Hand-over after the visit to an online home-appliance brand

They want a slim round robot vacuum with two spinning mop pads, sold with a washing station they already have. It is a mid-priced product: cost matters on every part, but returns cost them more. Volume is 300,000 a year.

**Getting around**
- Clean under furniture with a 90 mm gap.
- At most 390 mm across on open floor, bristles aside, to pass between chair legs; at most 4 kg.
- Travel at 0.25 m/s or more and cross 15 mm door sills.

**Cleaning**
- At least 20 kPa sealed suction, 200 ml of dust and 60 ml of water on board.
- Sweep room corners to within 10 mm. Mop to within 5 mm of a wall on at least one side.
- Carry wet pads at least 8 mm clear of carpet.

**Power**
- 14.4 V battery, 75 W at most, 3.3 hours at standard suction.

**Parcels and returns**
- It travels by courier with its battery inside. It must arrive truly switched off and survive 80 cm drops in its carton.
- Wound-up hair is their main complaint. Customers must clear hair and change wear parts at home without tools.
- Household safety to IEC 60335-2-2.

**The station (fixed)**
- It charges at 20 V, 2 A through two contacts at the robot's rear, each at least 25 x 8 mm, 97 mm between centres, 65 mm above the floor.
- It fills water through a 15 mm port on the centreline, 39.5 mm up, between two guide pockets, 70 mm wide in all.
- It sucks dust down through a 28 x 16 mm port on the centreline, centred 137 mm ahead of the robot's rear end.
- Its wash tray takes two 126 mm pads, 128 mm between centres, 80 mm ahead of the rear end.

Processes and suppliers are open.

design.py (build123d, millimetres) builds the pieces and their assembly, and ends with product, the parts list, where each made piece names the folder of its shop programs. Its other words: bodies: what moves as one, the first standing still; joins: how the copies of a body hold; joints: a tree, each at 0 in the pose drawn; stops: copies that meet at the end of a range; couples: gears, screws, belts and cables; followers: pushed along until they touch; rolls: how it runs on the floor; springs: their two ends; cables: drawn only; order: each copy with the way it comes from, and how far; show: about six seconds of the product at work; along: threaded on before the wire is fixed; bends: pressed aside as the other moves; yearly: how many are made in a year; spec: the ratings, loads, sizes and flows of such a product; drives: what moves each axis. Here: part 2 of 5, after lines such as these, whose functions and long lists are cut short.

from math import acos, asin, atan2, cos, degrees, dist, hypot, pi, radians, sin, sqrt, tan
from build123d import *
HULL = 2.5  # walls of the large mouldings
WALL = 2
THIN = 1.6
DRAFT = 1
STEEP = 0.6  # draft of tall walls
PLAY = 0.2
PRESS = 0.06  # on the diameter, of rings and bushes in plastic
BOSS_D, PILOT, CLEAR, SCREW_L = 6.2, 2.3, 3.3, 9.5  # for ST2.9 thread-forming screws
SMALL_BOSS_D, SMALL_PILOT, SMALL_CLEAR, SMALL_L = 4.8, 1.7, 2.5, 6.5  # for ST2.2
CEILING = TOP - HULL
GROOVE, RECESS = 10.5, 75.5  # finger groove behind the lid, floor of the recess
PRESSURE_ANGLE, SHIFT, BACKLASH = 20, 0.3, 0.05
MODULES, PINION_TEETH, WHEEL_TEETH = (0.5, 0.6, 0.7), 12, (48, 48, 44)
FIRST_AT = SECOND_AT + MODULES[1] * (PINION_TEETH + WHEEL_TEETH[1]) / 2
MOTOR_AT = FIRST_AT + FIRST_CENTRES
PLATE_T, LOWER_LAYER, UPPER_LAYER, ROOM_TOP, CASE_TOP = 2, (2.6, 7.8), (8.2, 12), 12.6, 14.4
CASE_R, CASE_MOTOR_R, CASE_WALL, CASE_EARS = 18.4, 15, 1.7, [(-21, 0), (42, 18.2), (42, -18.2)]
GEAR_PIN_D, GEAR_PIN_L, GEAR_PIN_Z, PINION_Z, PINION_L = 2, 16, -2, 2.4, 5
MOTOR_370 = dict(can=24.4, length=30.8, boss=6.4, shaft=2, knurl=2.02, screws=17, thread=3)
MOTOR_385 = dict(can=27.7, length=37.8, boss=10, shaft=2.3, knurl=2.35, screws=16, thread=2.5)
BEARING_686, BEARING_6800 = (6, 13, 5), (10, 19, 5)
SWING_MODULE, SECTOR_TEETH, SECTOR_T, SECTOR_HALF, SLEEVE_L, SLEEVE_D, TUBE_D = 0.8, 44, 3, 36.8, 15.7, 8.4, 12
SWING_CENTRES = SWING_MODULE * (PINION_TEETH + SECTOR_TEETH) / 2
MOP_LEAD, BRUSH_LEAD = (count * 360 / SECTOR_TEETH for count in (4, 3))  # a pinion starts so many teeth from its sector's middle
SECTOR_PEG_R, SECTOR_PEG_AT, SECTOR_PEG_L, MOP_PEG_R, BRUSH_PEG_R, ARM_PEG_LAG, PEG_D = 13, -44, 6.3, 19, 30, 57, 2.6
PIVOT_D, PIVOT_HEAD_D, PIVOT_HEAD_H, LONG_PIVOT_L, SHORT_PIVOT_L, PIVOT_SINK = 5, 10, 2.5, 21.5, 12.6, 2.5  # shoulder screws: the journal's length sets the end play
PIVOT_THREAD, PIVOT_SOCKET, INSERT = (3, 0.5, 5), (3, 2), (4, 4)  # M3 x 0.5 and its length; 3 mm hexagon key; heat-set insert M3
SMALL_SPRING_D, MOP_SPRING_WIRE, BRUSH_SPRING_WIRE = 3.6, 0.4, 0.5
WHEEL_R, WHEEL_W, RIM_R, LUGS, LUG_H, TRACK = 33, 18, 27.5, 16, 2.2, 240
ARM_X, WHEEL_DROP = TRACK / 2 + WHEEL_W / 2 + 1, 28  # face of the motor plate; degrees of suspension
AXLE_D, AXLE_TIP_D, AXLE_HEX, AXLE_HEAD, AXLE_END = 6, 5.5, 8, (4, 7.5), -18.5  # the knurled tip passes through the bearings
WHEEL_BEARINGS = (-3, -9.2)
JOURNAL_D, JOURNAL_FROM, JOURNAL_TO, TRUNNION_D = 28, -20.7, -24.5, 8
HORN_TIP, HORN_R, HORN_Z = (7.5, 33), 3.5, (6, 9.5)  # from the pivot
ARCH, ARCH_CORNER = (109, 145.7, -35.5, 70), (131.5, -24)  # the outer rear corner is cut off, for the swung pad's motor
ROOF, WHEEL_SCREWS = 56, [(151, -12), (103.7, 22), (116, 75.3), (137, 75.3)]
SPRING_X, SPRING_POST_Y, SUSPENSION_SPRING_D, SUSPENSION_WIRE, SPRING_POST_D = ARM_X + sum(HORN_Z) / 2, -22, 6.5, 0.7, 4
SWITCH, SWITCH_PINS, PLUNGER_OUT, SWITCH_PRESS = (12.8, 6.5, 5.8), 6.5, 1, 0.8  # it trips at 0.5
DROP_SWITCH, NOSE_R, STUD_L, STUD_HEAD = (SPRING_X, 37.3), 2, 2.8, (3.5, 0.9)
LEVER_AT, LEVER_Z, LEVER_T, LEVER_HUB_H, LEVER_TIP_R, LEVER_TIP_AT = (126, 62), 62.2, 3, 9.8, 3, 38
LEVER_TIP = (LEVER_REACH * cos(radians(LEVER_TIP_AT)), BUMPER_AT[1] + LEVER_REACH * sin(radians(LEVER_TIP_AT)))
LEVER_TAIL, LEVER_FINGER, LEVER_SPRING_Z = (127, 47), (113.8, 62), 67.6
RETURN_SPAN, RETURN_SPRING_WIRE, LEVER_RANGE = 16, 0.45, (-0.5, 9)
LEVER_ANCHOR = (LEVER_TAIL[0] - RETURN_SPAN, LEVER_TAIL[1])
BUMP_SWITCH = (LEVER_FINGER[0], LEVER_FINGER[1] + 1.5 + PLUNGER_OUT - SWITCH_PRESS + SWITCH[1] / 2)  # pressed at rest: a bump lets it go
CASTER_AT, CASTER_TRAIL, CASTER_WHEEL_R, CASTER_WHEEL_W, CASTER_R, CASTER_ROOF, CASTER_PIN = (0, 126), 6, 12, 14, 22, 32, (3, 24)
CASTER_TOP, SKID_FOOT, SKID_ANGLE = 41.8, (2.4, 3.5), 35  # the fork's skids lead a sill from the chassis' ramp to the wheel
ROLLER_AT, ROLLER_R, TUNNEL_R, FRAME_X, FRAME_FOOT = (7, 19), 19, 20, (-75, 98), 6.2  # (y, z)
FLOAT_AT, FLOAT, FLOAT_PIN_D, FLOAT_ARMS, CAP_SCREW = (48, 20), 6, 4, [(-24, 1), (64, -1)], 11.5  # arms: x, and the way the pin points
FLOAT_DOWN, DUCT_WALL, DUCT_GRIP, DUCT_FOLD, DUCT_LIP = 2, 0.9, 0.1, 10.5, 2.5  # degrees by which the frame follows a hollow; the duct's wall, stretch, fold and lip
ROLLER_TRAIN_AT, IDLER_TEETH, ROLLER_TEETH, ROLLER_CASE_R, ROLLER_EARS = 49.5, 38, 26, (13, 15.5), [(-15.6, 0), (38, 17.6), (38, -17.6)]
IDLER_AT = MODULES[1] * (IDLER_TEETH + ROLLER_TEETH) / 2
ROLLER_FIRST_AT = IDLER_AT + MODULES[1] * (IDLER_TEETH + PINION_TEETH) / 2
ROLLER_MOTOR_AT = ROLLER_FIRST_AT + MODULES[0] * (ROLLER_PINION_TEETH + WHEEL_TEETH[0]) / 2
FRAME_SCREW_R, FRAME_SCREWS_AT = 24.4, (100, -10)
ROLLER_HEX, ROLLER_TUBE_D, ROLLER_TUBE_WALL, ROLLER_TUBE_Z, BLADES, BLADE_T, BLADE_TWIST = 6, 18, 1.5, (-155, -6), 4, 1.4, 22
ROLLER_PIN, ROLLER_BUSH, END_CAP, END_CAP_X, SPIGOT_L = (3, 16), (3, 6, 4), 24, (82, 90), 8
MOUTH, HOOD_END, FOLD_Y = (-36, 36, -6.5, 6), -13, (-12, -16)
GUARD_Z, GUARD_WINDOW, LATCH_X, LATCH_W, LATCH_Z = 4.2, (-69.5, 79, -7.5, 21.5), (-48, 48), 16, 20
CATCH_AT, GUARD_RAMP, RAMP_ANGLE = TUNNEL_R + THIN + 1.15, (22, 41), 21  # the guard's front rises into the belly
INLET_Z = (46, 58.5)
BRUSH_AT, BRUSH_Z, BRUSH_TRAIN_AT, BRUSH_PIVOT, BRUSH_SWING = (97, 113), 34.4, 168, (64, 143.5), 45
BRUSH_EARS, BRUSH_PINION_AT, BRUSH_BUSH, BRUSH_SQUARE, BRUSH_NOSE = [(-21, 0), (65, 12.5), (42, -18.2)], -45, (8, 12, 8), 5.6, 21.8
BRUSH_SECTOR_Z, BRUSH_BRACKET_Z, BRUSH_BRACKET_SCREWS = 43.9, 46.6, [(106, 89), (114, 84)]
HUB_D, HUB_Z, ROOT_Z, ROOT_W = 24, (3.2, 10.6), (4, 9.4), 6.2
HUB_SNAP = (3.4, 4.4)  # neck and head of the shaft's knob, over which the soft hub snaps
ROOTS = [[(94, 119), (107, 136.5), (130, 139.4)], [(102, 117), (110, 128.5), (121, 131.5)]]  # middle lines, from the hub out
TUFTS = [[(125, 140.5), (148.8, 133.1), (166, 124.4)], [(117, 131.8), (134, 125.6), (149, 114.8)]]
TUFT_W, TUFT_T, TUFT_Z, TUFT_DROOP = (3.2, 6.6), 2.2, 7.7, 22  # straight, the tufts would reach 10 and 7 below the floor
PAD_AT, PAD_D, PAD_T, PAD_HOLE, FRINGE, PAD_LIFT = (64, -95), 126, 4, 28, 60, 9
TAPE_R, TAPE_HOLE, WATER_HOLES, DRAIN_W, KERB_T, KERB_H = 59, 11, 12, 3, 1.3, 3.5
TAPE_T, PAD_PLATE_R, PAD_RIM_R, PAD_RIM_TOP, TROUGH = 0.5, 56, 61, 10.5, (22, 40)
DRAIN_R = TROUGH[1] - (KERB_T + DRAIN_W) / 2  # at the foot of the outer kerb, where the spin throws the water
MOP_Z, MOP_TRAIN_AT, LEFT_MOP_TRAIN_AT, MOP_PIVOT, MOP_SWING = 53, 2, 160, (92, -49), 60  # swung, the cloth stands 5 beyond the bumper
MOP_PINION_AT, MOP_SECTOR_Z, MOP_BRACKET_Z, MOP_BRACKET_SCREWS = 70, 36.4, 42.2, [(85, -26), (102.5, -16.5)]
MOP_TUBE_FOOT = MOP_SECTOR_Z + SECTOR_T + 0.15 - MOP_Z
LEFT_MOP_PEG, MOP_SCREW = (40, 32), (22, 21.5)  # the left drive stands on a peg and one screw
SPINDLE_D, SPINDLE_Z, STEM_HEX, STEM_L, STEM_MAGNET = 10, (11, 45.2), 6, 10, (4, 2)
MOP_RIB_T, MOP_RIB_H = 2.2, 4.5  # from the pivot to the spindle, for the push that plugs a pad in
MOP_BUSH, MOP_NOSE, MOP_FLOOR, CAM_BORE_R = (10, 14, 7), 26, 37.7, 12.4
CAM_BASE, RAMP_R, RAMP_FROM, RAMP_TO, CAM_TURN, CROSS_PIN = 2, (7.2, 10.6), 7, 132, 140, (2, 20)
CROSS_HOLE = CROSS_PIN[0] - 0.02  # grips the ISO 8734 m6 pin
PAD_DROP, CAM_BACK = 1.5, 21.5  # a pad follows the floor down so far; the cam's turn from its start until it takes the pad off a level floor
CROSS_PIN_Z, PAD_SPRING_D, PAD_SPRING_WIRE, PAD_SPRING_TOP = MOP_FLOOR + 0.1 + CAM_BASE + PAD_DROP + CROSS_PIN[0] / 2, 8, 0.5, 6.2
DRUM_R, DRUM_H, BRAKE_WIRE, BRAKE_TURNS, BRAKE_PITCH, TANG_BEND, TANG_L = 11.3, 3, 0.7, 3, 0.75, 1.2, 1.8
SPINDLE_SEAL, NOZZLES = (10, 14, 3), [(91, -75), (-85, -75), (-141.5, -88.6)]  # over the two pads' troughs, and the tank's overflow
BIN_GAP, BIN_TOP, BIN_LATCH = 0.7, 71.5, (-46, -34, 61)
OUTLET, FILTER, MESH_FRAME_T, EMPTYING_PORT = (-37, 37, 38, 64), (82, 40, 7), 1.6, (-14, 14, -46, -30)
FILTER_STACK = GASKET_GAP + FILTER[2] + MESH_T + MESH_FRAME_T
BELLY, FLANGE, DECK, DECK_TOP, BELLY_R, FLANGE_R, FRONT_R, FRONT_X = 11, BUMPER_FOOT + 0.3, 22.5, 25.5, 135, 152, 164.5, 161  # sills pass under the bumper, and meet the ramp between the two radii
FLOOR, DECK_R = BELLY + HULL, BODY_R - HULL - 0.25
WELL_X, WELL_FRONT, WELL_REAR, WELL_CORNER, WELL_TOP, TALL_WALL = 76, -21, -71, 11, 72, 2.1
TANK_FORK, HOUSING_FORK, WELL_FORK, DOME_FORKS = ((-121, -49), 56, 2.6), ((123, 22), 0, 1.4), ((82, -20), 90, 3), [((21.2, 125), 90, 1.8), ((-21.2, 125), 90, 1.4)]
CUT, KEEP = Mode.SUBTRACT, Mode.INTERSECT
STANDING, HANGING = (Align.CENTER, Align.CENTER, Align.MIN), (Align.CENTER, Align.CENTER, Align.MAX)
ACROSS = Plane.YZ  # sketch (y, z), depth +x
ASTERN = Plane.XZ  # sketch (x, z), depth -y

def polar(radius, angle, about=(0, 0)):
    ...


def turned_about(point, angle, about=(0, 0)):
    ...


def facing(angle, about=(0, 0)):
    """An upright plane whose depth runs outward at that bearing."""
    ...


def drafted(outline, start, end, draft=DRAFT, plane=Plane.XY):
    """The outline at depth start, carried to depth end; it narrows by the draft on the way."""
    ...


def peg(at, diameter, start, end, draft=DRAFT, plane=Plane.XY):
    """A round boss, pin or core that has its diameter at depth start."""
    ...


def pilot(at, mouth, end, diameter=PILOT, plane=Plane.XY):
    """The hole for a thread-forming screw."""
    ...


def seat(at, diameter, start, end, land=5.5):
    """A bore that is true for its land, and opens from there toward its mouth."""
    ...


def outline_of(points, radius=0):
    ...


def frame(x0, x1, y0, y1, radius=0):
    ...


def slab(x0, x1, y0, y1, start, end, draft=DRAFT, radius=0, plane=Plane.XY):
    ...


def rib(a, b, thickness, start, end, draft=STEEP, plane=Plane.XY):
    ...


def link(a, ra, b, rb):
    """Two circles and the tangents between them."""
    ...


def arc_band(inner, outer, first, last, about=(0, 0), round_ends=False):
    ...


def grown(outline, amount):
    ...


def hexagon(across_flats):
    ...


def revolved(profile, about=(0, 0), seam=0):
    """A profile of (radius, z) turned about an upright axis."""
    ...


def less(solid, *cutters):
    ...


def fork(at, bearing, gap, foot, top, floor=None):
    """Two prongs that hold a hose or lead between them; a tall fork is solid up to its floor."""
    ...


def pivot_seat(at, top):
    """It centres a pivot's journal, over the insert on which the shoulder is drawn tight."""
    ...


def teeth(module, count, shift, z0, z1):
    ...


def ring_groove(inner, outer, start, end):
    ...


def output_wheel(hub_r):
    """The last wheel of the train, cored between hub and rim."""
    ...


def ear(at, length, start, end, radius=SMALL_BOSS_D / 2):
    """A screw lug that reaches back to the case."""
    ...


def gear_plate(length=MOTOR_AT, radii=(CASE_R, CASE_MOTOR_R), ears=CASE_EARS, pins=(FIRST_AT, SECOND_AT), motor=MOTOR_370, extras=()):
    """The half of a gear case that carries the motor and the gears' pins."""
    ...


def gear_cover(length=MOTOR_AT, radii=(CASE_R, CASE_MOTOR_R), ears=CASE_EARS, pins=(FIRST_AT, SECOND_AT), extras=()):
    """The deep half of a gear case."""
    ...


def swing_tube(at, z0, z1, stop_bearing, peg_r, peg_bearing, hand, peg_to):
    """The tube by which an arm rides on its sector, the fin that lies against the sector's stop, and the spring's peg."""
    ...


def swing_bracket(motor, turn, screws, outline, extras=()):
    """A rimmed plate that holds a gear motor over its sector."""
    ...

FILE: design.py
def pivot_pin(length):
    """A shoulder screw, set with thread locker. length: of its journal."""
    thread, pitch, tip = PIVOT_THREAD
    with BuildPart() as pin:
        Cylinder(PIVOT_HEAD_D / 2, PIVOT_HEAD_H, align=STANDING)
        fillet(pin.edges().group_by(Axis.Z)[-1], 0.5)
        Cylinder(PIVOT_D / 2, length, align=HANGING)
        add([peg((0, 0), thread - 0.65 * pitch, -length, -length - pitch, 0), peg((0, 0), thread, -length - pitch, -length - tip, 0)])
        add(drafted(hexagon(PIVOT_SOCKET[0]), PIVOT_HEAD_H, PIVOT_HEAD_H - PIVOT_SOCKET[1], 0), mode=CUT)
    return pin.part


def make_long_pivot():
    return pivot_pin(LONG_PIVOT_L)


def make_short_pivot():
    return pivot_pin(SHORT_PIVOT_L)


def tube(bore, outside, length):
    with BuildPart() as part:
        Cylinder(outside / 2, length, align=STANDING)
        Hole(bore / 2)
    return part.part


def coil(outside, wire, length):
    """Of a tension spring, only the stretched coils: its hooks lie beyond, round the pegs."""
    return tube(outside - 2 * wire, outside, length)


def arm_spring(peg_r, wire):
    return coil(SMALL_SPRING_D, wire, dist((SECTOR_PEG_R, 0), polar(peg_r, ARM_PEG_LAG)) - PEG_D)


def make_mop_arm_spring():
    return arm_spring(MOP_PEG_R, MOP_SPRING_WIRE)


def make_brush_arm_spring():
    """Of 32 coils. It holds the arm out with 70 N mm, twice the brush's assumed drag."""
    return arm_spring(BRUSH_PEG_R, BRUSH_SPRING_WIRE)


def make_return_spring():
    return coil(SMALL_SPRING_D, RETURN_SPRING_WIRE, RETURN_SPAN - PEG_D)


def make_wheel():
    inner, outer = -1 - WHEEL_W, -1
    with BuildPart() as wheel:
        add(peg((0, 0), 2 * RIM_R, outer, inner, STEEP))
        add(peg((0, 0), 2 * (RIM_R - 1.8), outer, inner + WALL), mode=CUT)  # the dish shields the bearings from hair
        add([peg((0, 0), 10.6, inner + 1, WHEEL_BEARINGS[1] - 0.8), peg((0, 0), 8, inner + 1, WHEEL_BEARINGS[1], 0)])
        add([rib(polar(4, a), polar(RIM_R - 1, a), 1.3, inner + 1, WHEEL_BEARINGS[1] - 2) for a in range(0, 360, 60)])
        add(seat((0, 0), AXLE_TIP_D - 0.08, inner, WHEEL_BEARINGS[1], 7), mode=CUT)
    return wheel.part


def make_tyre():
    inner, outer, middle = -1 - WHEEL_W, -1, -1 - WHEEL_W / 2
    pitch = 360 / LUGS
    with BuildPart() as tyre:
        add([peg((0, 0), 2 * (WHEEL_R - LUG_H), middle, z) for z in (inner, outer)])
        add(peg((0, 0), 2 * WHEEL_R, middle - 1.4, middle + 1.4, 0))  # the middle rib
        for row, (start, end) in enumerate(((middle - 1.4, inner + 0.3), (middle + 1.4, outer - 0.3))):
            lug = drafted(arc_band(WHEEL_R - LUG_H - 1, WHEEL_R - 0.1, -0.3 * pitch, 0.3 * pitch), start, end, 2)
            add([Rot(0, 0, (k + row / 2) * pitch) * lug for k in range(LUGS)])
        add(peg((0, 0), 2 * RIM_R, outer, inner, STEEP), mode=CUT)
    return tyre.part


def make_axle():
    with BuildPart() as axle:
        add(drafted(hexagon(AXLE_HEX), *AXLE_HEAD, 0))
        step = WHEEL_BEARINGS[1]
        add(revolved([(0, AXLE_HEAD[0]), (AXLE_D / 2, AXLE_HEAD[0]), (AXLE_D / 2, step + 0.5), (AXLE_TIP_D / 2, step), (AXLE_TIP_D / 2, AXLE_END), (0, AXLE_END)]))
        chamfer(axle.edges().group_by(Axis.Z)[0], 0.4)
    return axle.part


def make_wheel_gear():
    with BuildPart() as gear:
        add(output_wheel(6.4))
        add(peg((0, 0), 8, LOWER_LAYER[0], PLATE_T, 0))  # bears on the inner ring
        add(drafted(hexagon(AXLE_HEX + 0.04), AXLE_HEAD[0], LOWER_LAYER[1], 0), mode=CUT)
        Hole(AXLE_D / 2 + 0.03)
    return gear.part


def make_arm_plate():
    motor, (bore, outside, width) = (MOTOR_AT, 0), BEARING_686
    barrel = peg(motor, 2 * CASE_MOTOR_R - 0.2, 0, JOURNAL_FROM).fuse(peg(motor, JOURNAL_D + 0.05, JOURNAL_FROM, JOURNAL_TO))
    with BuildPart() as plate:
        add(gear_plate(extras=[peg((0, 0), outside + 4.2, 0, WHEEL_BEARINGS[1]), *less(barrel, peg(motor, MOTOR_370["can"] + 0.4, 0, JOURNAL_TO, -STEEP))]))
        add([*(peg((0, 0), outside - PRESS, z, z + width, 0) for z in WHEEL_BEARINGS), peg((0, 0), 11, PLATE_T, WHEEL_BEARINGS[1], 0)], mode=CUT)
    return plate.part


def make_right_arm_cover():
    motor, tip = (MOTOR_AT, 0), (MOTOR_AT + HORN_TIP[0], HORN_TIP[1])
    horn = drafted(link(motor, HORN_R, tip, HORN_R), *HORN_Z)
    pressed = DROP_SWITCH[1] + SWITCH[1] / 2 + PLUNGER_OUT - SWITCH_PRESS + NOSE_R, ROOF + SWITCH[2] / 2 - WHEEL_R
    nose = peg(turned_about(pressed, -WHEEL_DROP, motor), 2 * NOSE_R, *HORN_Z)  # meets the switch when the wheel drops
    shoulder = ARCH[1] - ARM_X - PLAY
    with BuildPart() as cover:
        add(gear_cover(extras=[horn, nose, peg(motor, 12, CASE_TOP, shoulder), peg(motor, TRUNNION_D, shoulder, shoulder + 2.8, 0)]))
        add(peg((0, 0), 7.2, ROOM_TOP, AXLE_HEAD[1] + 0.15))  # backs the axle while the wheel is pressed on
        add([peg(motor, 4.6, ROOM_TOP, shoulder + 1.2), peg(tip, 2.4, *HORN_Z), peg((0, 0), 3.6, AXLE_HEAD[1], ROOM_TOP)], mode=CUT)
    return cover.part


def make_left_arm_cover():
    return mirror(make_right_arm_cover(), Plane.XZ)


def arch_plan(extra):
    x0, x1, y0, y1 = ARCH
    plan = outline_of([(x0, y0), (ARCH_CORNER[0], y0), (x1, ARCH_CORNER[1]), (x1, y1), (x0, y1)], 3)
    return grown(plan, extra) if extra else plan


def on_arch(point):
    x0, x1, y0, y1 = ARCH
    return min(max(point[0], x0), x1), min(point[1], y1)


def saddles():
    """The seats of the arm's two journals, half in the chassis and half in the housing."""
    at = (MOTOR_AT, WHEEL_R)
    return [peg(at, JOURNAL_D + 0.3, ARCH[0] - 4, ARCH[0] + 2, 0, ACROSS), peg(at, TRUNNION_D + 0.3, ARCH[1] - 2, ARCH[1] + 4, 0, ACROSS)]


def switch_studs(at, staked, way=1):
    """Two studs through a switch whose plunger points that way along y; their ends are melted down into heads."""
    top, places = ROOF + SWITCH[2], [(at[0] + s * SWITCH_PINS / 2, at[1] - way * 1.7) for s in (1, -1)]
    studs = [peg(p, 1.95, ROOF, top if staked else top + STUD_L, STEEP) for p in places]
    return [*studs, *(peg(p, STUD_HEAD[0], top, top + STUD_HEAD[1], 20) for p in places if staked)]


def right_wheel_housing(staked):
    x0, x1, y0, _ = ARCH
    under, axle = ROOF - 1.8, (0, WHEEL_R)
    lean = atan2(*HORN_TIP) - radians(WHEEL_DROP)
    horn_stop = MOTOR_AT + (ROOF - WHEEL_R) * tan(lean) - HORN_R / cos(lean)

    def dome(extra):
        return (slab(x0 - extra + 0.1, ARM_X + 0.9 + extra, -50, 50, WHEEL_R, 80, STEEP) & peg(axle, 2 * (WHEEL_R + 1.8 + extra), 100, 140, 0, ACROSS)).solid()

    with BuildPart() as housing:
        add([drafted(arch_plan(1.8), WHEEL_R, ROOF, STEEP), dome(THIN)])
        add([drafted(link(at, 3.3, on_arch(at), 3.6), WHEEL_R, WHEEL_R + WALL) for at in WHEEL_SCREWS])
        add([drafted(arch_plan(0), WHEEL_R, under, STEEP), dome(0), *saddles()], mode=CUT)
        add(slab(ARM_X + 3, x1 - 3, -1, 1, under, WHEEL_R + CASE_R))  # the arm's upper stop
        add(slab(SPRING_X - 2.5, SPRING_X + 2.5, horn_stop, MOTOR_AT + 11, under - 1, ROOF + 1, 0), mode=CUT)  # the slot's end is its lower stop
        add([peg((SPRING_X, SPRING_POST_Y), SPRING_POST_D + 0.3, ROOF, WHEEL_R + HORN_TIP[1] + 3), peg(LEVER_ANCHOR, PEG_D + 0.1, ROOF, LEVER_SPRING_Z + 2.5)])
        rest, (x, y) = LEVER_TAIL[0] - 2.58, turned_about(LEVER_TAIL, LEVER_RANGE[1], LEVER_AT)
        add(rib((LEVER_ANCHOR[0] - 1.8, LEVER_ANCHOR[1]), (rest, LEVER_ANCHOR[1]), 2.4, ROOF, LEVER_SPRING_Z - 2.2))  # braces the spring's peg; the lever rests on its end, which centres the bumper
        add([slab(x + 2.35, x + 4.6, y - 3, y + 3, ROOF, LEVER_Z + 2, STEEP), *fork(*HOUSING_FORK, ROOF + 4.5, CEILING - 3, ROOF + 8)])  # the lever's other stop, and the leads' fork
        add([*switch_studs(DROP_SWITCH, staked), *switch_studs(BUMP_SWITCH, staked, -1), *(peg(LEVER_AT, 8.6, ROOF - 1, z) for z in (LEVER_Z - 0.1, 53))])
        add(rib((SPRING_X, y0 + 7), (SPRING_X, 16), WALL, ROOF, ROOF + 6))  # braces the spring's post
        with Locations(*WHEEL_SCREWS):
            Hole(CLEAR / 2)
        add(pivot_seat(LEVER_AT, LEVER_Z - 0.1), mode=CUT)
    return housing.part


def make_right_wheel_housing():
    return right_wheel_housing(True)


def make_left_wheel_housing():
    return mirror(make_right_wheel_housing(), Plane.YZ)


def make_suspension_spring():
    return coil(SUSPENSION_SPRING_D, SUSPENSION_WIRE, MOTOR_AT + HORN_TIP[0] - HORN_R - SPRING_POST_Y - SPRING_POST_D / 2 - 0.85)


def make_right_lever():
    top = LEVER_Z + LEVER_T
    with BuildPart() as lever:
        add([drafted(link(LEVER_AT, 4, at, r), LEVER_Z, top, 0) for at, r in ((LEVER_TIP, LEVER_TIP_R), (LEVER_TAIL, 2.4), (LEVER_FINGER, 1.5))])
        add([peg(LEVER_AT, 8, top, LEVER_Z + LEVER_HUB_H), peg(LEVER_TAIL, PEG_D, top, LEVER_SPRING_Z + 2.5), peg(LEVER_FINGER, 3, LEVER_Z, ROOF + 1.4, 0)])
        add(seat(LEVER_AT, PIVOT_D + PLAY, LEVER_Z, LEVER_Z + LEVER_HUB_H, 7), mode=CUT)
    return lever.part


def make_left_lever():
    return mirror(make_right_lever(), Plane.YZ)


def on_skid(radius, above=0):
    """(radius, z) on the cone of the fork's underside."""
    return radius, SKID_FOOT[1] + (radius - SKID_FOOT[0]) * tan(radians(SKID_ANGLE)) + above


def under_skid(above):
    return revolved([on_skid(8, above), on_skid(30, above), (30, 0), (8, 0)])


def make_caster_fork():
    half, axle = CASTER_WHEEL_W / 2 + 0.4, (-CASTER_TRAIL, CASTER_WHEEL_R)
    rear, front, roof = axle[0] - CASTER_WHEEL_R - 1, axle[0] + CASTER_WHEEL_R + 1, 2 * CASTER_WHEEL_R + 1.5
    skid = outline_of([on_skid(CASTER_R - 3), SKID_FOOT, (2 * axle[0] - SKID_FOOT[0] + 3, SKID_FOOT[1]), (3 - CASTER_R, 16), (3 - CASTER_R, 20), (CASTER_R - 3, 20)])
    with BuildPart() as fork:
        add(revolved([(0, on_skid(9)[1]), on_skid(9), on_skid(CASTER_R - 0.1), (CASTER_R, 23), (0, 23)]))
        add((drafted(skid, -20, 20, 0, ACROSS) & slab(-half - 2.7, half + 2.7, -30, 30, 20, 3)).solids())
        add(revolved([(0, on_skid(8.5, 2.3)[1]), on_skid(8.5, 2.3), on_skid(CASTER_R - 1.7, 2.3), (CASTER_R - 1.5, 23), (0, 23)]), mode=CUT)
        tower = [slab(-half - THIN, half + THIN, rear - THIN, front + THIN, 9, roof + THIN, DRAFT, 2.5), slab(-CASTER_PIN[1] / 2, CASTER_PIN[1] / 2, axle[0] - 3.3, axle[0] + 3.3, 9, axle[1] + 3.5)]
        add([peg((0, 0), 9, roof + 1, CASTER_ROOF - 0.05), *(s for block in tower for s in less(block, under_skid(1)))])
        add([slab(-half, half, rear, front, 3, roof, STEEP, 1), *pivot_seat((0, 0), CASTER_ROOF - 0.05), peg(axle, CASTER_PIN[0], -CASTER_R, CASTER_R, 0, ACROSS)], mode=CUT)
    return fork.part


def make_caster_wheel():
    half = CASTER_WHEEL_W / 2
    with BuildPart() as wheel:
        with BuildSketch(Plane.XZ):
            with BuildLine():
                ThreePointArc((CASTER_WHEEL_R - 1.2, -half), (CASTER_WHEEL_R, 0), (CASTER_WHEEL_R - 1.2, half))
                Polyline((CASTER_WHEEL_R - 1.2, half), (0, half), (0, -half), (CASTER_WHEEL_R - 1.2, -half))
            make_face()
        revolve(axis=Axis.Z)
        add([s for side in (1, -1) for s in ring_groove(3.2, CASTER_WHEEL_R - 2.6, side * half, side)], mode=CUT)
        Hole((CASTER_PIN[0] + PLAY) / 2)
    return wheel.part


def tunnel_section(radius, foot=FRAME_FOOT - ROLLER_AT[1]):
    """An upturned U about the roller's axis."""
    flare = radius - foot * tan(radians(DRAFT))
    with BuildSketch() as section:
        with BuildLine():
            ThreePointArc((radius, 0), (0, radius), (-radius, 0))
            Polyline((-radius, 0), (-flare, foot), (flare, foot), (radius, 0))
        make_face()
    return section.sketch


def tunnel(radius, end):
    return (Pos(0, *ROLLER_AT) * drafted(tunnel_section(radius), FRAME_X[0], 110, 0, ACROSS) & slab(-100, end, -50, 60, FRAME_FOOT, 50)).solid()


def on_ramp(y, above=0):
    """(y, z) on the underside of the guard's ramp."""
    return y, GUARD_Z + (y - GUARD_RAMP[0]) * tan(radians(RAMP_ANGLE)) + above


def under_ramp():
    """All that lies under the ramp's upper face."""
    thickness = FRAME_FOOT - GUARD_Z
    return drafted(outline_of([on_ramp(15, thickness), (15, -5), (60, -5), on_ramp(60, thickness)]), -100, 110, 0, ACROSS)


def hood(extra):
    """The elbow that leads the air from the tunnel's mouth aft, or with no extra its passage."""
    (x0, x1, y0, y1), (low, high), foot = MOUTH, INLET_Z, ROLLER_AT[1] + 6
    lean, rear = (low - foot) * tan(radians(DRAFT)), HOOD_END if extra else y0
    spigot = [(rear, high + extra), (rear, low - extra + 0.1), (y0 - extra, low - extra)] if extra else []
    with BuildSketch() as side:
        with BuildLine():
            ThreePointArc((y1 + extra, low), polar(high - low + extra, 45, (y0, low)), (y0, high + extra))
            Polyline((y0, high + extra), *spigot, (y0 - extra - lean, foot), (y1 + extra + lean, foot), (y1 + extra, low))
        make_face()
    return (drafted(side.sketch, -50, 50, 0, ACROSS) & slab(x0 - extra, x1 + extra, -30, 30, high + extra + 0.1, foot - 1, -STEEP)).solid()


def hood_bore():
    return slab(MOUTH[0] + 0.1, MOUTH[1] - 0.1, INLET_Z[0], INLET_Z[1] - 0.1, -MOUTH[2] - 0.6, 30, -STEEP, 0, ASTERN)


def frame_screws():
    return [polar(FRAME_SCREW_R, a, ROLLER_AT) for a in FRAME_SCREWS_AT]


def frame_end_holes():
    """For the motor plate's two screws, and for the boss of the idler's pin."""
    left = FRAME_X[0]
    return [*(pilot(at, left, left + 5.8, SMALL_PILOT, ACROSS) for at in frame_screws()), peg(polar(IDLER_AT, ROLLER_TRAIN_AT, ROLLER_AT), 5.6, left, left + 3.4, DRAFT, ACROSS)]


def make_roller_frame():
    (y, z), (left, right), outer = ROLLER_AT, FRAME_X, TUNNEL_R + THIN
    top, front = frame_screws()
    with BuildPart() as part:
        add([tunnel(outer, right), hood(THIN)])
        add([slab(left - 1, left + 7, top[0] - 2.2, top[0] + 2.2, top[1] + 2.4, z + 12, -DRAFT), slab(left - 1, left + 7, y + 15, front[0] + 2.4, front[1] - 2.2, front[1] + 2.2)])
        for x, way in FLOAT_ARMS:
            arm = drafted(link((y + 16, z), 6, FLOAT_AT, 4.5), x - 3, x + 3, 0, ACROSS)
            add((arm & slab(x - 1.6, x + 1.6, 0, 60, 12, 30, STEEP)).solids())
            add(peg(FLOAT_AT, FLOAT_PIN_D, x, x + way * 7, 0, ACROSS))
        add([slab(x - LATCH_W / 2, x + LATCH_W / 2, y - outer - 1, y + outer + 1, LATCH_Z - 2.5, LATCH_Z) for x in LATCH_X])  # the guard's catches hook over these
        add([slab(x - LATCH_W / 2 - 0.3, x + LATCH_W / 2 + 0.3, y - outer - 0.35, y + outer + 0.35, LATCH_Z - 2.5, FRAME_FOOT, STEEP) for x in LATCH_X])  # lands under them, drafted the other way
        rest = FLOOR + (FLOAT_AT[0] - y + 5) * tan(radians(FLOAT_DOWN))
        add(slab(right - 1, right + 5, y - 5, y + 5, rest, rest + WALL))  # rests on the chassis when the robot is lifted
        add([tunnel(TUNNEL_R, right - THIN), hood(0), hood_bore(), under_ramp(), slab(left - 5, left, -30, 60, 0, 60, 0)], mode=CUT)
        add([slab(END_CAP_X[0] + 2, right - 1, y + s * 7 - 0.7, y + s * 7 + 0.7, z + TUNNEL_R - 0.7, z + END_CAP / 2 + 0.1) for s in (1, -1)])  # over the end cap
        add(frame_end_holes(), mode=CUT)
    return part.part


def make_pivot_cap():
    with BuildPart() as cap:
        add(slab(2, CAP_SCREW + 3.5, -4.5, 4.5, 0, 3.6, DRAFT, 1))
        add(peg((0, 0), FLOAT_PIN_D + 0.25, 0, 7.4, 0, ACROSS), mode=CUT)
        with Locations((CAP_SCREW, 0)):
            Hole(CLEAR / 2)
    return cap.part


def make_roller_plate():
    holes = [polar(FRAME_SCREW_R, ROLLER_TRAIN_AT - a) for a in FRAME_SCREWS_AT]
    end_wall = Rot(0, 0, ROLLER_TRAIN_AT - 180) * drafted(tunnel_section(TUNNEL_R + THIN), PLATE_T, 0)
    outside, seat = BEARING_6800[1], PLATE_T - BEARING_6800[2]
    extras = [end_wall, peg((0, 0), outside + 3.6, 0, seat - 1.2), *(ear(at, 0, PLATE_T, 0) for at in holes)]
    with BuildPart() as plate:
        add(gear_plate(ROLLER_MOTOR_AT, ROLLER_CASE_R, ROLLER_EARS, (ROLLER_FIRST_AT, IDLER_AT), MOTOR_385, extras))
        add([peg((0, 0), outside - PRESS, seat, PLATE_T, 0), peg((0, 0), 16.5, seat - 2, PLATE_T, 0), ROLLER.inverse() * under_ramp()], mode=CUT)
        with Locations(*holes):
            Hole(SMALL_CLEAR / 2)
    return plate.part


def make_roller_cover():
    with BuildPart() as cover:
        add(gear_cover(ROLLER_MOTOR_AT, ROLLER_CASE_R, ROLLER_EARS, (ROLLER_FIRST_AT, IDLER_AT), [peg((0, 0), 7.5, CASE_TOP, CASE_TOP + 1.5, 10)]))
        add(peg((0, 0), 3.9, ROOM_TOP, CASE_TOP + 0.3, 0), mode=CUT)
    return cover.part


def make_idler():
    low, high = UPPER_LAYER
    with BuildPart() as gear:
        add(teeth(MODULES[1], IDLER_TEETH, -SHIFT, low, high))
        add(ring_groove(2.8, 8.8, high, low + THIN), mode=CUT)
        add([peg((0, 0), 4.6, low, PLATE_T + 0.15), peg((0, 0), 5.2, high - 1, ROOM_TOP - 0.15)])
        Hole(GEAR_PIN_D / 2 + 0.05)
    return gear.part


def make_roller_gear():
    low, high = UPPER_LAYER
    with BuildPart() as gear:
        add([teeth(MODULES[1], ROLLER_TEETH, SHIFT, low - 0.2, high), peg((0, 0), 11.8, low, PLATE_T), peg((0, 0), BEARING_6800[0] + 0.04, PLATE_T, -4, 0)])
        add([peg((0, 0), 6, high, ROOM_TOP - 0.15), peg((0, 0), 3.7, high, CASE_TOP, 0)])
        add(drafted(hexagon(ROLLER_HEX + 0.15), -4, high - 1.6, STEEP), mode=CUT)  # the socket that the roller plugs into
    return gear.part


def make_roller_tube():
    return tube(ROLLER_TUBE_D - 2 * ROLLER_TUBE_WALL, ROLLER_TUBE_D, ROLLER_TUBE_Z[1] - ROLLER_TUBE_Z[0])


def make_roller_blades():
    """A rubber sleeve with V-shaped blades, which lead hair to the middle."""
    length = ROLLER_TUBE_Z[1] - ROLLER_TUBE_Z[0]
    section = frame(ROLLER_TUBE_D / 2 + 0.5, ROLLER_R - 0.05, -BLADE_T / 2, BLADE_T / 2).wire()
    stations = [Pos(0, 0, 2 + (length - 3) * k / 4) * Rot(0, 0, BLADE_TWIST * (0.5 - abs(k - 2) / 2)) * section for k in range(5)]
    blade = Solid.make_loft(stations, ruled=True)
    with BuildPart() as blades:
        add(peg((0, 0), ROLLER_TUBE_D + 2 * WALL, 1.5, length - 0.5, 0))
        add([Rot(0, 0, 360 * k / BLADES) * blade for k in range(BLADES)])
        Hole(ROLLER_TUBE_D / 2)
    return blades.part


def roller_plug(hub):
    """A flange with a spigot that is bonded into the tube, on z = 0 and below."""
    bore = ROLLER_TUBE_D - 2 * ROLLER_TUBE_WALL
    return less(peg((0, 0), 22, 0, 1.5, 0).fuse(peg((0, 0), bore - 0.08, 0, -SPIGOT_L, STEEP)), *ring_groove(hub, bore / 2 - 1.5, -SPIGOT_L, -0.1))


def make_drive_plug():
    with BuildPart() as plug:
        add(roller_plug(3))
        add(drafted(hexagon(ROLLER_HEX), 1.5, 7, STEEP))
        add(peg((0, 0), 2.8, -SPIGOT_L, 5.5, STEEP), mode=CUT)
    return plug.part


def make_end_plug():
    with BuildPart() as plug:
        add(roller_plug(3.2))
        Hole(ROLLER_PIN[0] / 2)  # it is moulded round the pin
    return plug.part

def make_end_cap():
    length, half = END_CAP_X[1] - END_CAP_X[0], END_CAP / 2
    with BuildPart() as cap:
        add(slab(-half, half, -half, half, 0, length, STEEP, 3))
        add(slab(1.5 - half, half - 1.5, 1.5 - half, half - 1.5, length, THIN, DRAFT, 1.5), mode=CUT)
        add(peg((0, 0), ROLLER_BUSH[1] + 3.2, THIN, length))
        add([peg((0, 0), ROLLER_BUSH[1] - PRESS, 0, ROLLER_BUSH[2], 0), peg((0, 0), 4.2, 0, length - 1.2, 0)], mode=CUT)
    return cap.part


def catch_windows(side, top):
    """They let the steel under the guard's barbs through."""
    arm = ROLLER_AT[0] + side * CATCH_AT
    return [slab(x - LATCH_W / 2 - 1, x + LATCH_W / 2 + 1, arm - side * 2.2, arm, 0, top, 0) for x in LATCH_X]


def make_guard():
    """The rear barbs are square. The front ones hold by ramps of 35 degrees: a finger in the window pulls them off with 26 N, and the guard tilts out."""
    (y, z), (left, right), top = ROLLER_AT, FRAME_X, FRAME_FOOT
    arm, thickness = CATCH_AT, top - GUARD_Z
    rear, (knee, nose) = y - arm - 1.4, GUARD_RAMP
    side_view = [(rear, top), (rear + 0.7, GUARD_Z), on_ramp(knee), on_ramp(nose), on_ramp(nose, thickness), on_ramp(knee, thickness)]
    floor = lambda at: max(top, on_ramp(at, thickness)[1])
    barbs = {1: [(0.7, 1.9), (0.7, 0.8), (0.15, 0)], -1: [(0.7, 0.5), (0.7, 0.05), (0.15, 0.05)]}  # inward from the arm, and up from the ledge
    with BuildPart() as guard:
        add(drafted(outline_of(side_view), left + 0.2, right, 0, ACROSS))
        add([slab(*GUARD_WINDOW, top, GUARD_Z, 20, 3), *catch_windows(1, LATCH_Z), *catch_windows(-1, LATCH_Z)], mode=CUT)
        add(slab(right - 2, right + 5, y - 5, y + 5, top, GUARD_Z + 0.1))  # ends the frame's rise
        for x in LATCH_X:
            for side, barb in barbs.items():
                foot = floor(y + side * arm) - 1
                section = [(arm, foot), (arm + 1.3, foot), (arm + 1.05, LATCH_Z + 4), (arm + 0.2, LATCH_Z + 4), *((arm - r, LATCH_Z + h) for r, h in barb)]
                catch = drafted(outline_of([(y + side * r, h) for r, h in section]), x - LATCH_W, x + LATCH_W, 0, ACROSS)
                add((catch & slab(x - LATCH_W / 2, x + LATCH_W / 2, -30, 50, 0, 30, STEEP)).solids())
        half = END_CAP / 2 + 0.1  # the cradle of the end cap
        add(slab(END_CAP_X[0], END_CAP_X[1] + 1.9, y - half - THIN, y + half + THIN, top, z - 2))
        add(slab(END_CAP_X[0] - 2, END_CAP_X[1] + 0.1, y - half, y + half, z - END_CAP / 2 - 0.05, z, -STEEP), mode=CUT)
        for side in (1, -1):  # ribs that locate it in the frame
            wall = y + side * (TUNNEL_R + 0.05)
            add([slab(x, x + 20, wall - side * 1.45, wall, floor(wall) - 1, floor(wall) + 2.2) for x in (-30, 10, 61)])
    return guard.part


def lip_section():
    y = GUARD_WINDOW[2] - 0.5
    return [(y, GUARD_Z), (y - 5, GUARD_Z), (y - 5, GUARD_Z - 1), (y - 2, GUARD_Z - 1), (y - 2.6, 0.3), (y - 1.7, 0.3)]


def make_guard_lip():
    with BuildPart() as lip:
        with BuildSketch(ACROSS.offset(GUARD_WINDOW[0])):
            add(outline_of(lip_section()))
        extrude(amount=GUARD_WINDOW[1] - GUARD_WINDOW[0], dir=(1, 0, 0))
    return lip.part


def duct_ring(extra, start, end, radius=0):
    """The air way's section, grown by extra, between two places along y."""
    return slab(MOUTH[0] - extra, MOUTH[1] + extra, INLET_Z[0] - extra, INLET_Z[1] + extra, -start, -end, 0, radius, ASTERN)


def duct_passage():
    return [duct_ring(THIN - DUCT_GRIP, HOOD_END + 5, FOLD_Y[0]), duct_ring(DUCT_FOLD - DUCT_WALL, *FOLD_Y, 4), duct_ring(PLAY, FOLD_Y[1], WELL_FRONT - 2)]


def make_suction_duct():
    """A short sleeve of 40 Shore A, bonded on the frame's hood, with one deep fold that lets the frame float."""
    half, leaves = MOUTH[1] + 4, (FOLD_Y[0] + DUCT_WALL, FOLD_Y[1] - DUCT_WALL)
    with BuildPart() as duct:
        add([duct_ring(THIN + DUCT_WALL, HOOD_END + 4.4, leaves[0], 1), duct_ring(DUCT_FOLD, *leaves, 4 + DUCT_WALL), duct_ring(PLAY + DUCT_WALL, leaves[1], WELL_FRONT + 2, DUCT_WALL)])
        add(slab(-half, half, WELL_FRONT, WELL_FRONT + 2, INLET_Z[0] - 2, WELL_TOP, 0))  # fills the notch in the well
        add(slab(-half - DUCT_LIP, half + DUCT_LIP, WELL_FRONT - 0.65, WELL_FRONT + 0.2, INLET_Z[0] - 2, WELL_TOP, 0))  # seals between the bin and the well's wall
        add(slab(-half, half, WELL_FRONT + 1.8, WELL_FRONT + 3.1, INLET_Z[0] - 2, RECESS - HULL, 0))  # the shell holds it down
        add(slab(-half - DUCT_LIP, half + DUCT_LIP, WELL_FRONT + 1.8, WELL_FRONT + 3.1, WELL_TOP - 5, RECESS - HULL, 0))  # ears ahead of that wall
        add(duct_passage(), mode=CUT)
    return duct.part


def brush_local(point):
    """A point of the plan in the frame of the brush's gear train, which hangs upside down."""
    x, y = turned_about((point[0] - BRUSH_AT[0], point[1] - BRUSH_AT[1]), -BRUSH_TRAIN_AT)
    return x, -y


def brush_peg_bearing():
    return BRUSH_PINION_AT - BRUSH_LEAD - SECTOR_PEG_AT - ARM_PEG_LAG


def make_brush_plate():
    pivot, top = brush_local(BRUSH_PIVOT), BRUSH_Z - BRUSH_SECTOR_Z + SECTOR_T + 0.15
    foot = top + SLEEVE_L - 0.3
    tube_parts = swing_tube(pivot, top, foot, BRUSH_TRAIN_AT - (BRUSH_PINION_AT - BRUSH_LEAD + 180), BRUSH_PEG_R, BRUSH_TRAIN_AT - brush_peg_bearing(), -1, top + 0.7)
    extras = [drafted(link(pivot, TUBE_D / 2 + 0.3, (pivot[0] - 2, 8), 10), PLATE_T, 0), peg((0, 0), 9.5, 0, -2.4), *tube_parts]
    with BuildPart() as plate:
        add(gear_plate(ears=BRUSH_EARS, extras=extras))
        add([peg(pivot, SLEEVE_D + PLAY, top, foot, STEEP), peg((0, 0), 6.2, PLATE_T, -0.8, 0)], mode=CUT)
    return plate.part


def make_brush_cover():
    bore, outside, length = BRUSH_BUSH
    with BuildPart() as cover:
        add(gear_cover(ears=BRUSH_EARS, extras=[peg((0, 0), outside + 3.6, CASE_TOP, BRUSH_NOSE, STEEP)]))
        add([peg((0, 0), outside - PRESS, ROOM_TOP, ROOM_TOP + length, 0), peg((0, 0), bore + 0.6, ROOM_TOP, BRUSH_NOSE, 0)], mode=CUT)
    return cover.part


def make_brush_gear():
    shoulder, end, half = BRUSH_Z - HUB_Z[1], BRUSH_Z - HUB_Z[0] - 3.5, BRUSH_SQUARE / 2
    with BuildPart() as gear:
        add(output_wheel(4.4))
        add([peg((0, 0), 8, LOWER_LAYER[0], PLATE_T + 0.15), peg((0, 0), 6, PLATE_T + 0.2, -0.5, 0), peg((0, 0), 8.7, LOWER_LAYER[1], ROOM_TOP - 0.15)])
        add([peg((0, 0), BRUSH_BUSH[0] - 0.08, ROOM_TOP - 0.2, ROOM_TOP + 6, 0), peg((0, 0), BRUSH_BUSH[0] - 0.08, ROOM_TOP + 6, shoulder)])
        add(slab(-half, half, -half, half, shoulder, end, DRAFT, 0.8))
        neck, head = HUB_SNAP[0] / 2, HUB_SNAP[1] / 2
        add(revolved([(0, end - 0.5), (neck, end - 0.5), (neck, end + 1.55), (head, end + 2), (head, end + 2.3), (neck - 0.3, end + 3), (0, end + 3)]))  # the knob that holds the hub
        add(peg((0, 0), 4, -0.5, end - 6.5, STEEP), mode=CUT)
    return gear.part


def ribbon(line, widths):
    """A curved strip along three points, which widens from one end to the other."""
    arc = Edge.make_three_point_arc(*line)
    return [[arc.position_at(t) + arc.tangent_at(t).cross(Vector(0, 0, 1)) * side * (widths[0] + (widths[1] - widths[0]) * t ** 2) / 2 for t in (0, 0.5, 1)] for side in (1, -1)]


def strip_between(right, left):
    with BuildSketch() as strip:
        with BuildLine():
            ThreePointArc(*right), Line(right[2], left[2]), ThreePointArc(*left), Line(left[0], right[0])
        make_face()
    return strip.sketch


def tuft(line):
    """Bristles as one bundle, which splays at its tip. It is set at its droop, and the floor bends it until it lies flat."""
    right, left = ribbon(line, TUFT_W)
    way = (Vector(line[2]) - Vector(line[0])).normalized()
    radius = (TUFT_Z - TUFT_T / 2) / (1 - cos(radians(TUFT_DROOP)))
    landing = radius * sin(radians(TUFT_DROOP))
    with BuildSketch() as side:
        add(arc_band(radius - TUFT_T / 2, radius + TUFT_T / 2, -92 - TUFT_DROOP, -90, (landing, radius + TUFT_T / 2)))
        add(frame(landing, 2 * landing, 0, TUFT_T))
    with BuildSketch() as plan:
        add(strip_between(right, left))
        for share, depth in ((0.2, 9), (0.4, 14), (0.6, 11), (0.8, 8)):
            tip, back = (right[k] + (left[k] - right[k]) * share for k in (2, 1))
            along, across = (back - tip).normalized(), (left[2] - right[2]).normalized() * 0.3
            add(outline_of([tuple(p)[:2] for p in (tip - along + across, tip - along - across, tip + along * depth)]), mode=CUT)
    with BuildPart() as bundle:
        add(drafted(plan.sketch, -1, HUB_Z[1], 0))
        add(drafted(side.sketch, -15, 15, 0, Plane((*line[0], 0), way, way.cross(Vector(0, 0, 1)))), mode=KEEP)
    return bundle.part


def make_long_tuft():
    return tuft(TUFTS[0])


def make_short_tuft():
    return tuft(TUFTS[1])


def make_brush_hub():
    low, high = HUB_Z
    with BuildPart() as hub:
        add(peg(BRUSH_AT, HUB_D, high, low, 12))
        fillet(hub.edges().group_by(Axis.Z)[0], 2)
        for line in ROOTS:
            root = drafted(strip_between(*ribbon(line, (ROOT_W - 1, ROOT_W))), *ROOT_Z, 3)
            add(root.fillet(1.2, [e for e in root.edges().group_by(Axis.Z)[-1] if e.length > 10]))
        add([Pos(*BRUSH_AT) * s for s in ring_groove(5.6, 9, high, low + 2.5)], mode=CUT)
        half = BRUSH_SQUARE / 2 + 0.03
        add(Pos(*BRUSH_AT) * Rot(0, 0, BRUSH_TRAIN_AT) * slab(-half, half, -half, half, high, low + 3.5, DRAFT, 0.6), mode=CUT)
        add([peg(BRUSH_AT, 5, low, low + 2), peg(BRUSH_AT, HUB_SNAP[0] + 0.1, low, high, 0), make_long_tuft().solid(), make_short_tuft().solid()], mode=CUT)
    return hub.part


def brush_motor_at():
    return polar(SWING_CENTRES, BRUSH_PINION_AT, BRUSH_PIVOT)


def make_brush_bracket():
    """Its collar sits on the head of the sector's pivot, which fixes the gears' centres and carries their thrust."""
    corners = [(-18, -11), (-26, -11), (-29.5, -4.5), (-26, 2), (-8, 7), (22, 7), (61, 13), (61, 2.5), (49, -4.5), (14, -6), (-9, -6)]
    outline = outline_of([turned_about((brush_motor_at()[0] + x, brush_motor_at()[1] + y), -57, brush_motor_at()) for x, y in corners], 2)
    collar = less(peg(BRUSH_PIVOT, PIVOT_HEAD_D + 2.8, 0, -2), peg(BRUSH_PIVOT, PIVOT_HEAD_D + PLAY, 0, -2, 0))
    return swing_bracket(brush_motor_at(), 123, BRUSH_BRACKET_SCREWS, outline, collar)


def mop_local(point):
    return turned_about((point[0] - PAD_AT[0], point[1] - PAD_AT[1]), -MOP_TRAIN_AT)


def left_mop_point(local):
    x, y = turned_about(local, LEFT_MOP_TRAIN_AT)
    return x - PAD_AT[0], y + PAD_AT[1]


def mop_peg_bearing():
    return MOP_PINION_AT - MOP_LEAD + SECTOR_PEG_AT - ARM_PEG_LAG


def mop_plate(pivot, hand, extras):
    """hand: 1 if the brake's coils run anticlockwise from their tang."""
    floor, nose, (bore, outside, length) = MOP_FLOOR - MOP_Z, MOP_NOSE - MOP_Z, MOP_BUSH
    root, tang = polar(CAM_BORE_R, 15), hand * TANG_BEND
    reach = DRUM_R + BRAKE_WIRE / 2 + TANG_BEND + TANG_L + 0.4
    web = [drafted(link(pivot, TUBE_D / 2 + 0.3, root, 8), PLATE_T, 0), rib(root, pivot, MOP_RIB_T, 0, -MOP_RIB_H, DRAFT)]
    housing = [peg((0, 0), 2 * CAM_BORE_R + 3.9, 0, floor - 1.8, STEEP), peg((0, 0), outside + 3.6, floor, nose, STEEP), slab(-reach - 1.7, -CAM_BORE_R, tang - 2.4, tang + 2.4, 0, floor - 1.8, STEEP)]
    with BuildPart() as plate:
        add(gear_plate(extras=[*web, *housing, *extras]))
        add([peg(pivot, SLEEVE_D + PLAY, MOP_TUBE_FOOT, PLATE_T, STEEP), peg((0, 0), 2 * CAM_BORE_R, floor, PLATE_T, -STEEP), seat((0, 0), outside - PRESS, floor - length, floor)], mode=CUT)
        add(slab(-reach, -DRUM_R, tang - 0.65, tang + 0.65, floor, PLATE_T, -STEEP), mode=CUT)  # holds the brake's tang
        add([peg((0, 0), SPINDLE_SEAL[1] - 0.15, nose, nose + SPINDLE_SEAL[2], 0), peg((0, 0), bore + 1, floor, nose, 0)], mode=CUT)
    return plate.part


def make_mop_plate():
    pivot = mop_local(MOP_PIVOT)
    web = drafted(link(pivot, TUBE_D / 2 + 0.3, (FIRST_AT, 6), 10), PLATE_T, 0)
    tube_parts = swing_tube(pivot, MOP_TUBE_FOOT, PLATE_T, MOP_PINION_AT - MOP_LEAD + 180 - MOP_TRAIN_AT, MOP_PEG_R, mop_peg_bearing() - MOP_TRAIN_AT, 1, MOP_TUBE_FOOT + 1.5)
    return mop_plate(pivot, 1, [web, *tube_parts])


def make_left_mop_plate():
    web = drafted(link(LEFT_MOP_PEG, TUBE_D / 2 + 0.3, (FIRST_AT, 6), 6.5), PLATE_T, 0)
    with BuildPart() as plate:
        add(mop_plate(LEFT_MOP_PEG, -1, [web, ear(MOP_SCREW, MOTOR_AT, PLATE_T, 0, 3.3), peg(LEFT_MOP_PEG, TUBE_D, 0, MOP_TUBE_FOOT, STEEP)]))
        add(peg(MOP_SCREW, CLEAR, 0, PLATE_T, 0), mode=CUT)
    return plate.part


def make_mop_cover():
    bore, outside, width = BEARING_686
    with BuildPart() as cover:
        add(gear_cover(extras=[peg((0, 0), outside + 3.8, CASE_TOP, ROOM_TOP + width + 1.7)]))
        add([peg((0, 0), outside - PRESS, ROOM_TOP, ROOM_TOP + width, 0), peg((0, 0), 11, ROOM_TOP, ROOM_TOP + width + 0.5, 0)], mode=CUT)
    return cover.part


def make_mop_gear():
    foot = CROSS_PIN_Z - PAD_DROP - CROSS_PIN[0] / 2 + 0.15 - MOP_Z
    with BuildPart() as gear:
        add(output_wheel(7))
        add([peg((0, 0), 13.7, LOWER_LAYER[0], foot, STEEP), peg((0, 0), 8.1, LOWER_LAYER[1], ROOM_TOP), peg((0, 0), BEARING_686[0] + 0.04, ROOM_TOP, ROOM_TOP + BEARING_686[2], 0)])
        add([peg((0, 0), SPINDLE_D + 0.5, foot, PAD_SPRING_TOP, STEEP), peg((0, 0), 2.8, ROOM_TOP + BEARING_686[2], 0, STEEP)], mode=CUT)
        add(slab(-8, 8, -CROSS_PIN[0] / 2 - PLAY, CROSS_PIN[0] / 2 + PLAY, foot, foot + PAD_DROP + PAD_LIFT + CROSS_PIN[0] + 0.5, STEEP), mode=CUT)  # drives the cross pin
    return gear.part


def make_right_cam_sleeve():
    """Two helical ramps, each ending at a post; the cross pin drags it round by either side of the posts."""
    (inner, outer), rise = RAMP_R, PAD_DROP + PAD_LIFT
    pin, landing, slope = degrees(asin(CROSS_PIN[0] / 2 / inner)), CAM_BASE + rise, (RAMP_TO - RAMP_FROM) / rise
    sweep = arc_band(inner - 1, outer + 1, RAMP_FROM - slope - 170, RAMP_FROM - slope).face().moved(Pos(0, 0, CAM_BASE - 1))
    over_ramp = Solid.extrude_linear_with_rotation(sweep, (0, 0, CAM_BASE - 1), (0, 0, rise + 1.5), slope * (rise + 1.5))
    over_landing = drafted(arc_band(inner - 1.5, outer + 1.5, -20, CAM_TURN + pin), landing, landing + 3, 0)
    ramp = less(drafted(arc_band(inner, outer, 0, 180 - pin), CAM_BASE - 0.5, landing + 2.2, STEEP), over_landing, over_ramp)[0]
    with BuildPart() as sleeve:
        rim = [(DRUM_R, 0), (DRUM_R, DRUM_H), (CAM_BORE_R - 0.3, DRUM_H), (CAM_BORE_R - 0.3, DRUM_H + 0.9), (outer - 0.2, DRUM_H + 0.9), (outer - 0.2, CAM_BASE)]
        add(revolved([(5.15, 0), *rim, (5.15, CAM_BASE)]))  # the friction ring lies on the drum, under the flange
        add([Rot(0, 0, a) * ramp for a in (0, 180)])
    return sleeve.part


def make_left_cam_sleeve():
    return mirror(make_right_cam_sleeve(), Plane.XZ)


def make_friction_ring():
    """A greased wrap spring on the sleeve's drum. Mopping unwinds it, and it slips at 15 N mm; lifting winds it tight, and it holds 100 where the ramps need 45."""
    radius, middle = DRUM_R + BRAKE_WIRE / 2, BRAKE_WIRE / 2
    with BuildPart() as ring:
        with BuildLine(Plane.XY.offset(middle)) as tang:
            Line((radius + TANG_BEND + TANG_L, -TANG_BEND), (radius + TANG_BEND, -TANG_BEND))
            TangentArc((radius + TANG_BEND, -TANG_BEND), polar(TANG_BEND, 205, (radius + TANG_BEND, 0)), tangent=(-1, 0))
        with BuildSketch(Plane(tang.line @ 0, z_dir=tang.line % 0)):
            Circle(middle - 0.01)
        sweep()
        add(tube(2 * DRUM_R, 2 * (DRUM_R + BRAKE_WIRE), BRAKE_TURNS * BRAKE_PITCH + BRAKE_WIRE))  # its coils
    return ring.part


def make_spindle():
    length = SPINDLE_Z[1] - SPINDLE_Z[0]
    with BuildPart() as spindle:
        Cylinder(SPINDLE_D / 2 - 0.025, length, align=STANDING)
        chamfer(spindle.edges().filter_by(GeomType.CIRCLE), 0.4)
        add([drafted(hexagon(STEM_HEX + 0.1), 0, STEM_L, 0), peg((0, CROSS_PIN_Z - SPINDLE_Z[0]), CROSS_HOLE, -6, 6, 0, ACROSS)], mode=CUT)
    return spindle.part


def make_pad_spring():
    return coil(PAD_SPRING_D, PAD_SPRING_WIRE, MOP_Z + PAD_SPRING_TOP - SPINDLE_Z[1])


def make_pad_plate():
    under, top, tip = PAD_T + TAPE_T, PAD_T + TAPE_T + HULL, SPINDLE_Z[0] + STEM_L
    with BuildPart() as plate:
        add([peg((0, 0), 2 * PAD_PLATE_R, under, top, 0), peg((0, 0), 21.5, top, SPINDLE_Z[0] - 0.3, 40), drafted(hexagon(STEM_HEX - 0.05), SPINDLE_Z[0] - 0.4, tip, STEEP)])
        for radius in TROUGH:  # catches the water from the nozzle
            add(less(peg((0, 0), 2 * radius + KERB_T, top, top + KERB_H, 1), peg((0, 0), 2 * radius - KERB_T, top, top + KERB_H, -1)))
        add([rib(polar(TROUGH[1], a), polar(PAD_PLATE_R - 3, a), 1.2, top, top + 2) for a in range(0, 360, 30)])
        add([peg((0, 0), 20, under, SPINDLE_Z[0] - 2.2, 40), peg((0, 0), 2.6, under, tip - STEM_MAGNET[1] - 1.2, STEEP), peg((0, 0), STEM_MAGNET[0] + 0.06, tip, tip - STEM_MAGNET[1], 0)], mode=CUT)
        with BuildSketch(Plane.XY.offset(under)):
            with PolarLocations(0, WATER_HOLES, 180 / WATER_HOLES):
                add(arc_band(DRAIN_R - DRAIN_W / 2, DRAIN_R + DRAIN_W / 2, -90 / WATER_HOLES, 90 / WATER_HOLES))
        extrude(amount=HULL, dir=(0, 0, 1), mode=CUT)
    return plate.part


def make_pad_rim():
    """The soft edge that meets skirting boards."""
    under, top = PAD_T + TAPE_T, PAD_T + TAPE_T + HULL
    with BuildPart() as rim:
        with BuildSketch(Plane.XZ) as section:
            add(outline_of([(PAD_PLATE_R, under), (PAD_RIM_R, under), (PAD_RIM_R - 0.3, PAD_RIM_TOP), (PAD_PLATE_R - 1.8, PAD_RIM_TOP), (PAD_PLATE_R - 2.2, top), (PAD_PLATE_R, top)]))
            fillet(section.vertices().group_by(Axis.Y)[-1], 2.6)
        revolve(axis=Axis.Z)
    return rim.part


def make_hook_tape():
    with BuildPart() as tape:
        with BuildSketch():
            Circle(TAPE_R)
            Circle(PAD_HOLE / 2 + 1, mode=CUT)
            with PolarLocations(DRAIN_R, WATER_HOLES, 180 / WATER_HOLES):
                Circle(TAPE_HOLE / 2, mode=CUT)
        extrude(amount=TAPE_T)
    return tape.part


def fringe():
    """The pad's edge: its pile stands out in slanted tufts."""
    pitch = 360 / FRINGE
    return [polar(r, (k + share) * pitch) for k in range(FRINGE) for r, share in ((PAD_D / 2 - 2, 0), (PAD_D / 2, 0.3), (PAD_D / 2, 0.85))]


def make_pad():
    with BuildPart() as pad:
        with BuildSketch():
            add(outline_of(fringe()))
            Circle(PAD_HOLE / 2, mode=CUT)
        extrude(amount=PAD_T, dir=(0, 0, 1))
    return pad.part


def mop_motor_at():
    return polar(SWING_CENTRES, MOP_PINION_AT, MOP_PIVOT)


def make_mop_bracket():
    return swing_bracket(mop_motor_at(), 90, MOP_BRACKET_SCREWS, outline_of([(80.5, -30), (92, -35.8), (106.5, -35.8), (106.5, -12), (98, -12), (90, -21.7), (80.5, -21.7)], 2))


def bin_face(side):
    """The bin's leaning front (1) or rear (-1) wall: sketch (x, z), depth outward."""
    foot = (0, WELL_FRONT - BIN_GAP if side > 0 else WELL_REAR + BIN_GAP, DECK_TOP)
    return Plane((Pos(*foot) * Rot(-side * STEEP, 0, 0) * Pos(0, 0, -DECK_TOP) * facing(90 * side).location))


def bin_windows():
    x0, x1, z0, z1 = OUTLET
    third = (x1 - x0 + 2) / 3
    outlets = [slab(x0 + k * third, x0 + (k + 1) * third - 2, z0, z1, 1, -THIN - 0.05, 2, 2, bin_face(-1)) for k in range(3)]
    return [slab(*MOUTH[:2], *INLET_Z, 1, -THIN - 0.05, 2, 4, bin_face(1))], outlets


def make_bin():
    floor, depth = DECK_TOP + THIN, THIN + FILTER_STACK
    end = WELL_X - BIN_GAP + (BIN_LATCH[2] - DECK_TOP) * tan(radians(STEEP))
    with BuildPart() as part:
        add(drafted(well_plan(-BIN_GAP), DECK_TOP, BIN_TOP, -STEEP))
        add(slab(-end - 0.8, end + 0.8, BIN_LATCH[0] + 2.3, BIN_LATCH[1] - 2.3, BIN_LATCH[2], BIN_LATCH[2] + 1.8, 15))  # the lid's catches hook under these
        add(drafted(well_plan(-BIN_GAP - THIN), floor, BIN_TOP, -STEEP), mode=CUT)
        rear, half = WELL_REAR + BIN_GAP, FILTER[0] / 2 + 0.1
        for side in (1, -1):  # rails for filter and mesh
            rail = [(half, rear + 0.5), (half + 2.4, rear + 0.5), (half + 2.4, rear + depth + 2.4), (half - 3, rear + depth + 2.4), (half - 3, rear + depth), (half, rear + depth)]
            add(drafted(outline_of([(side * x, y) for x, y in rail]), floor - 0.5, BIN_TOP - 5, STEEP))
        add(slab(-half - 1, half + 1, rear + depth - 0.02, rear + depth + 1.7, floor - 0.5, floor + 3))
        add([*sum(bin_windows(), []), slab(*EMPTYING_PORT, floor + 1, DECK_TOP - 1, DRAFT, 3)], mode=CUT)
    return part.part
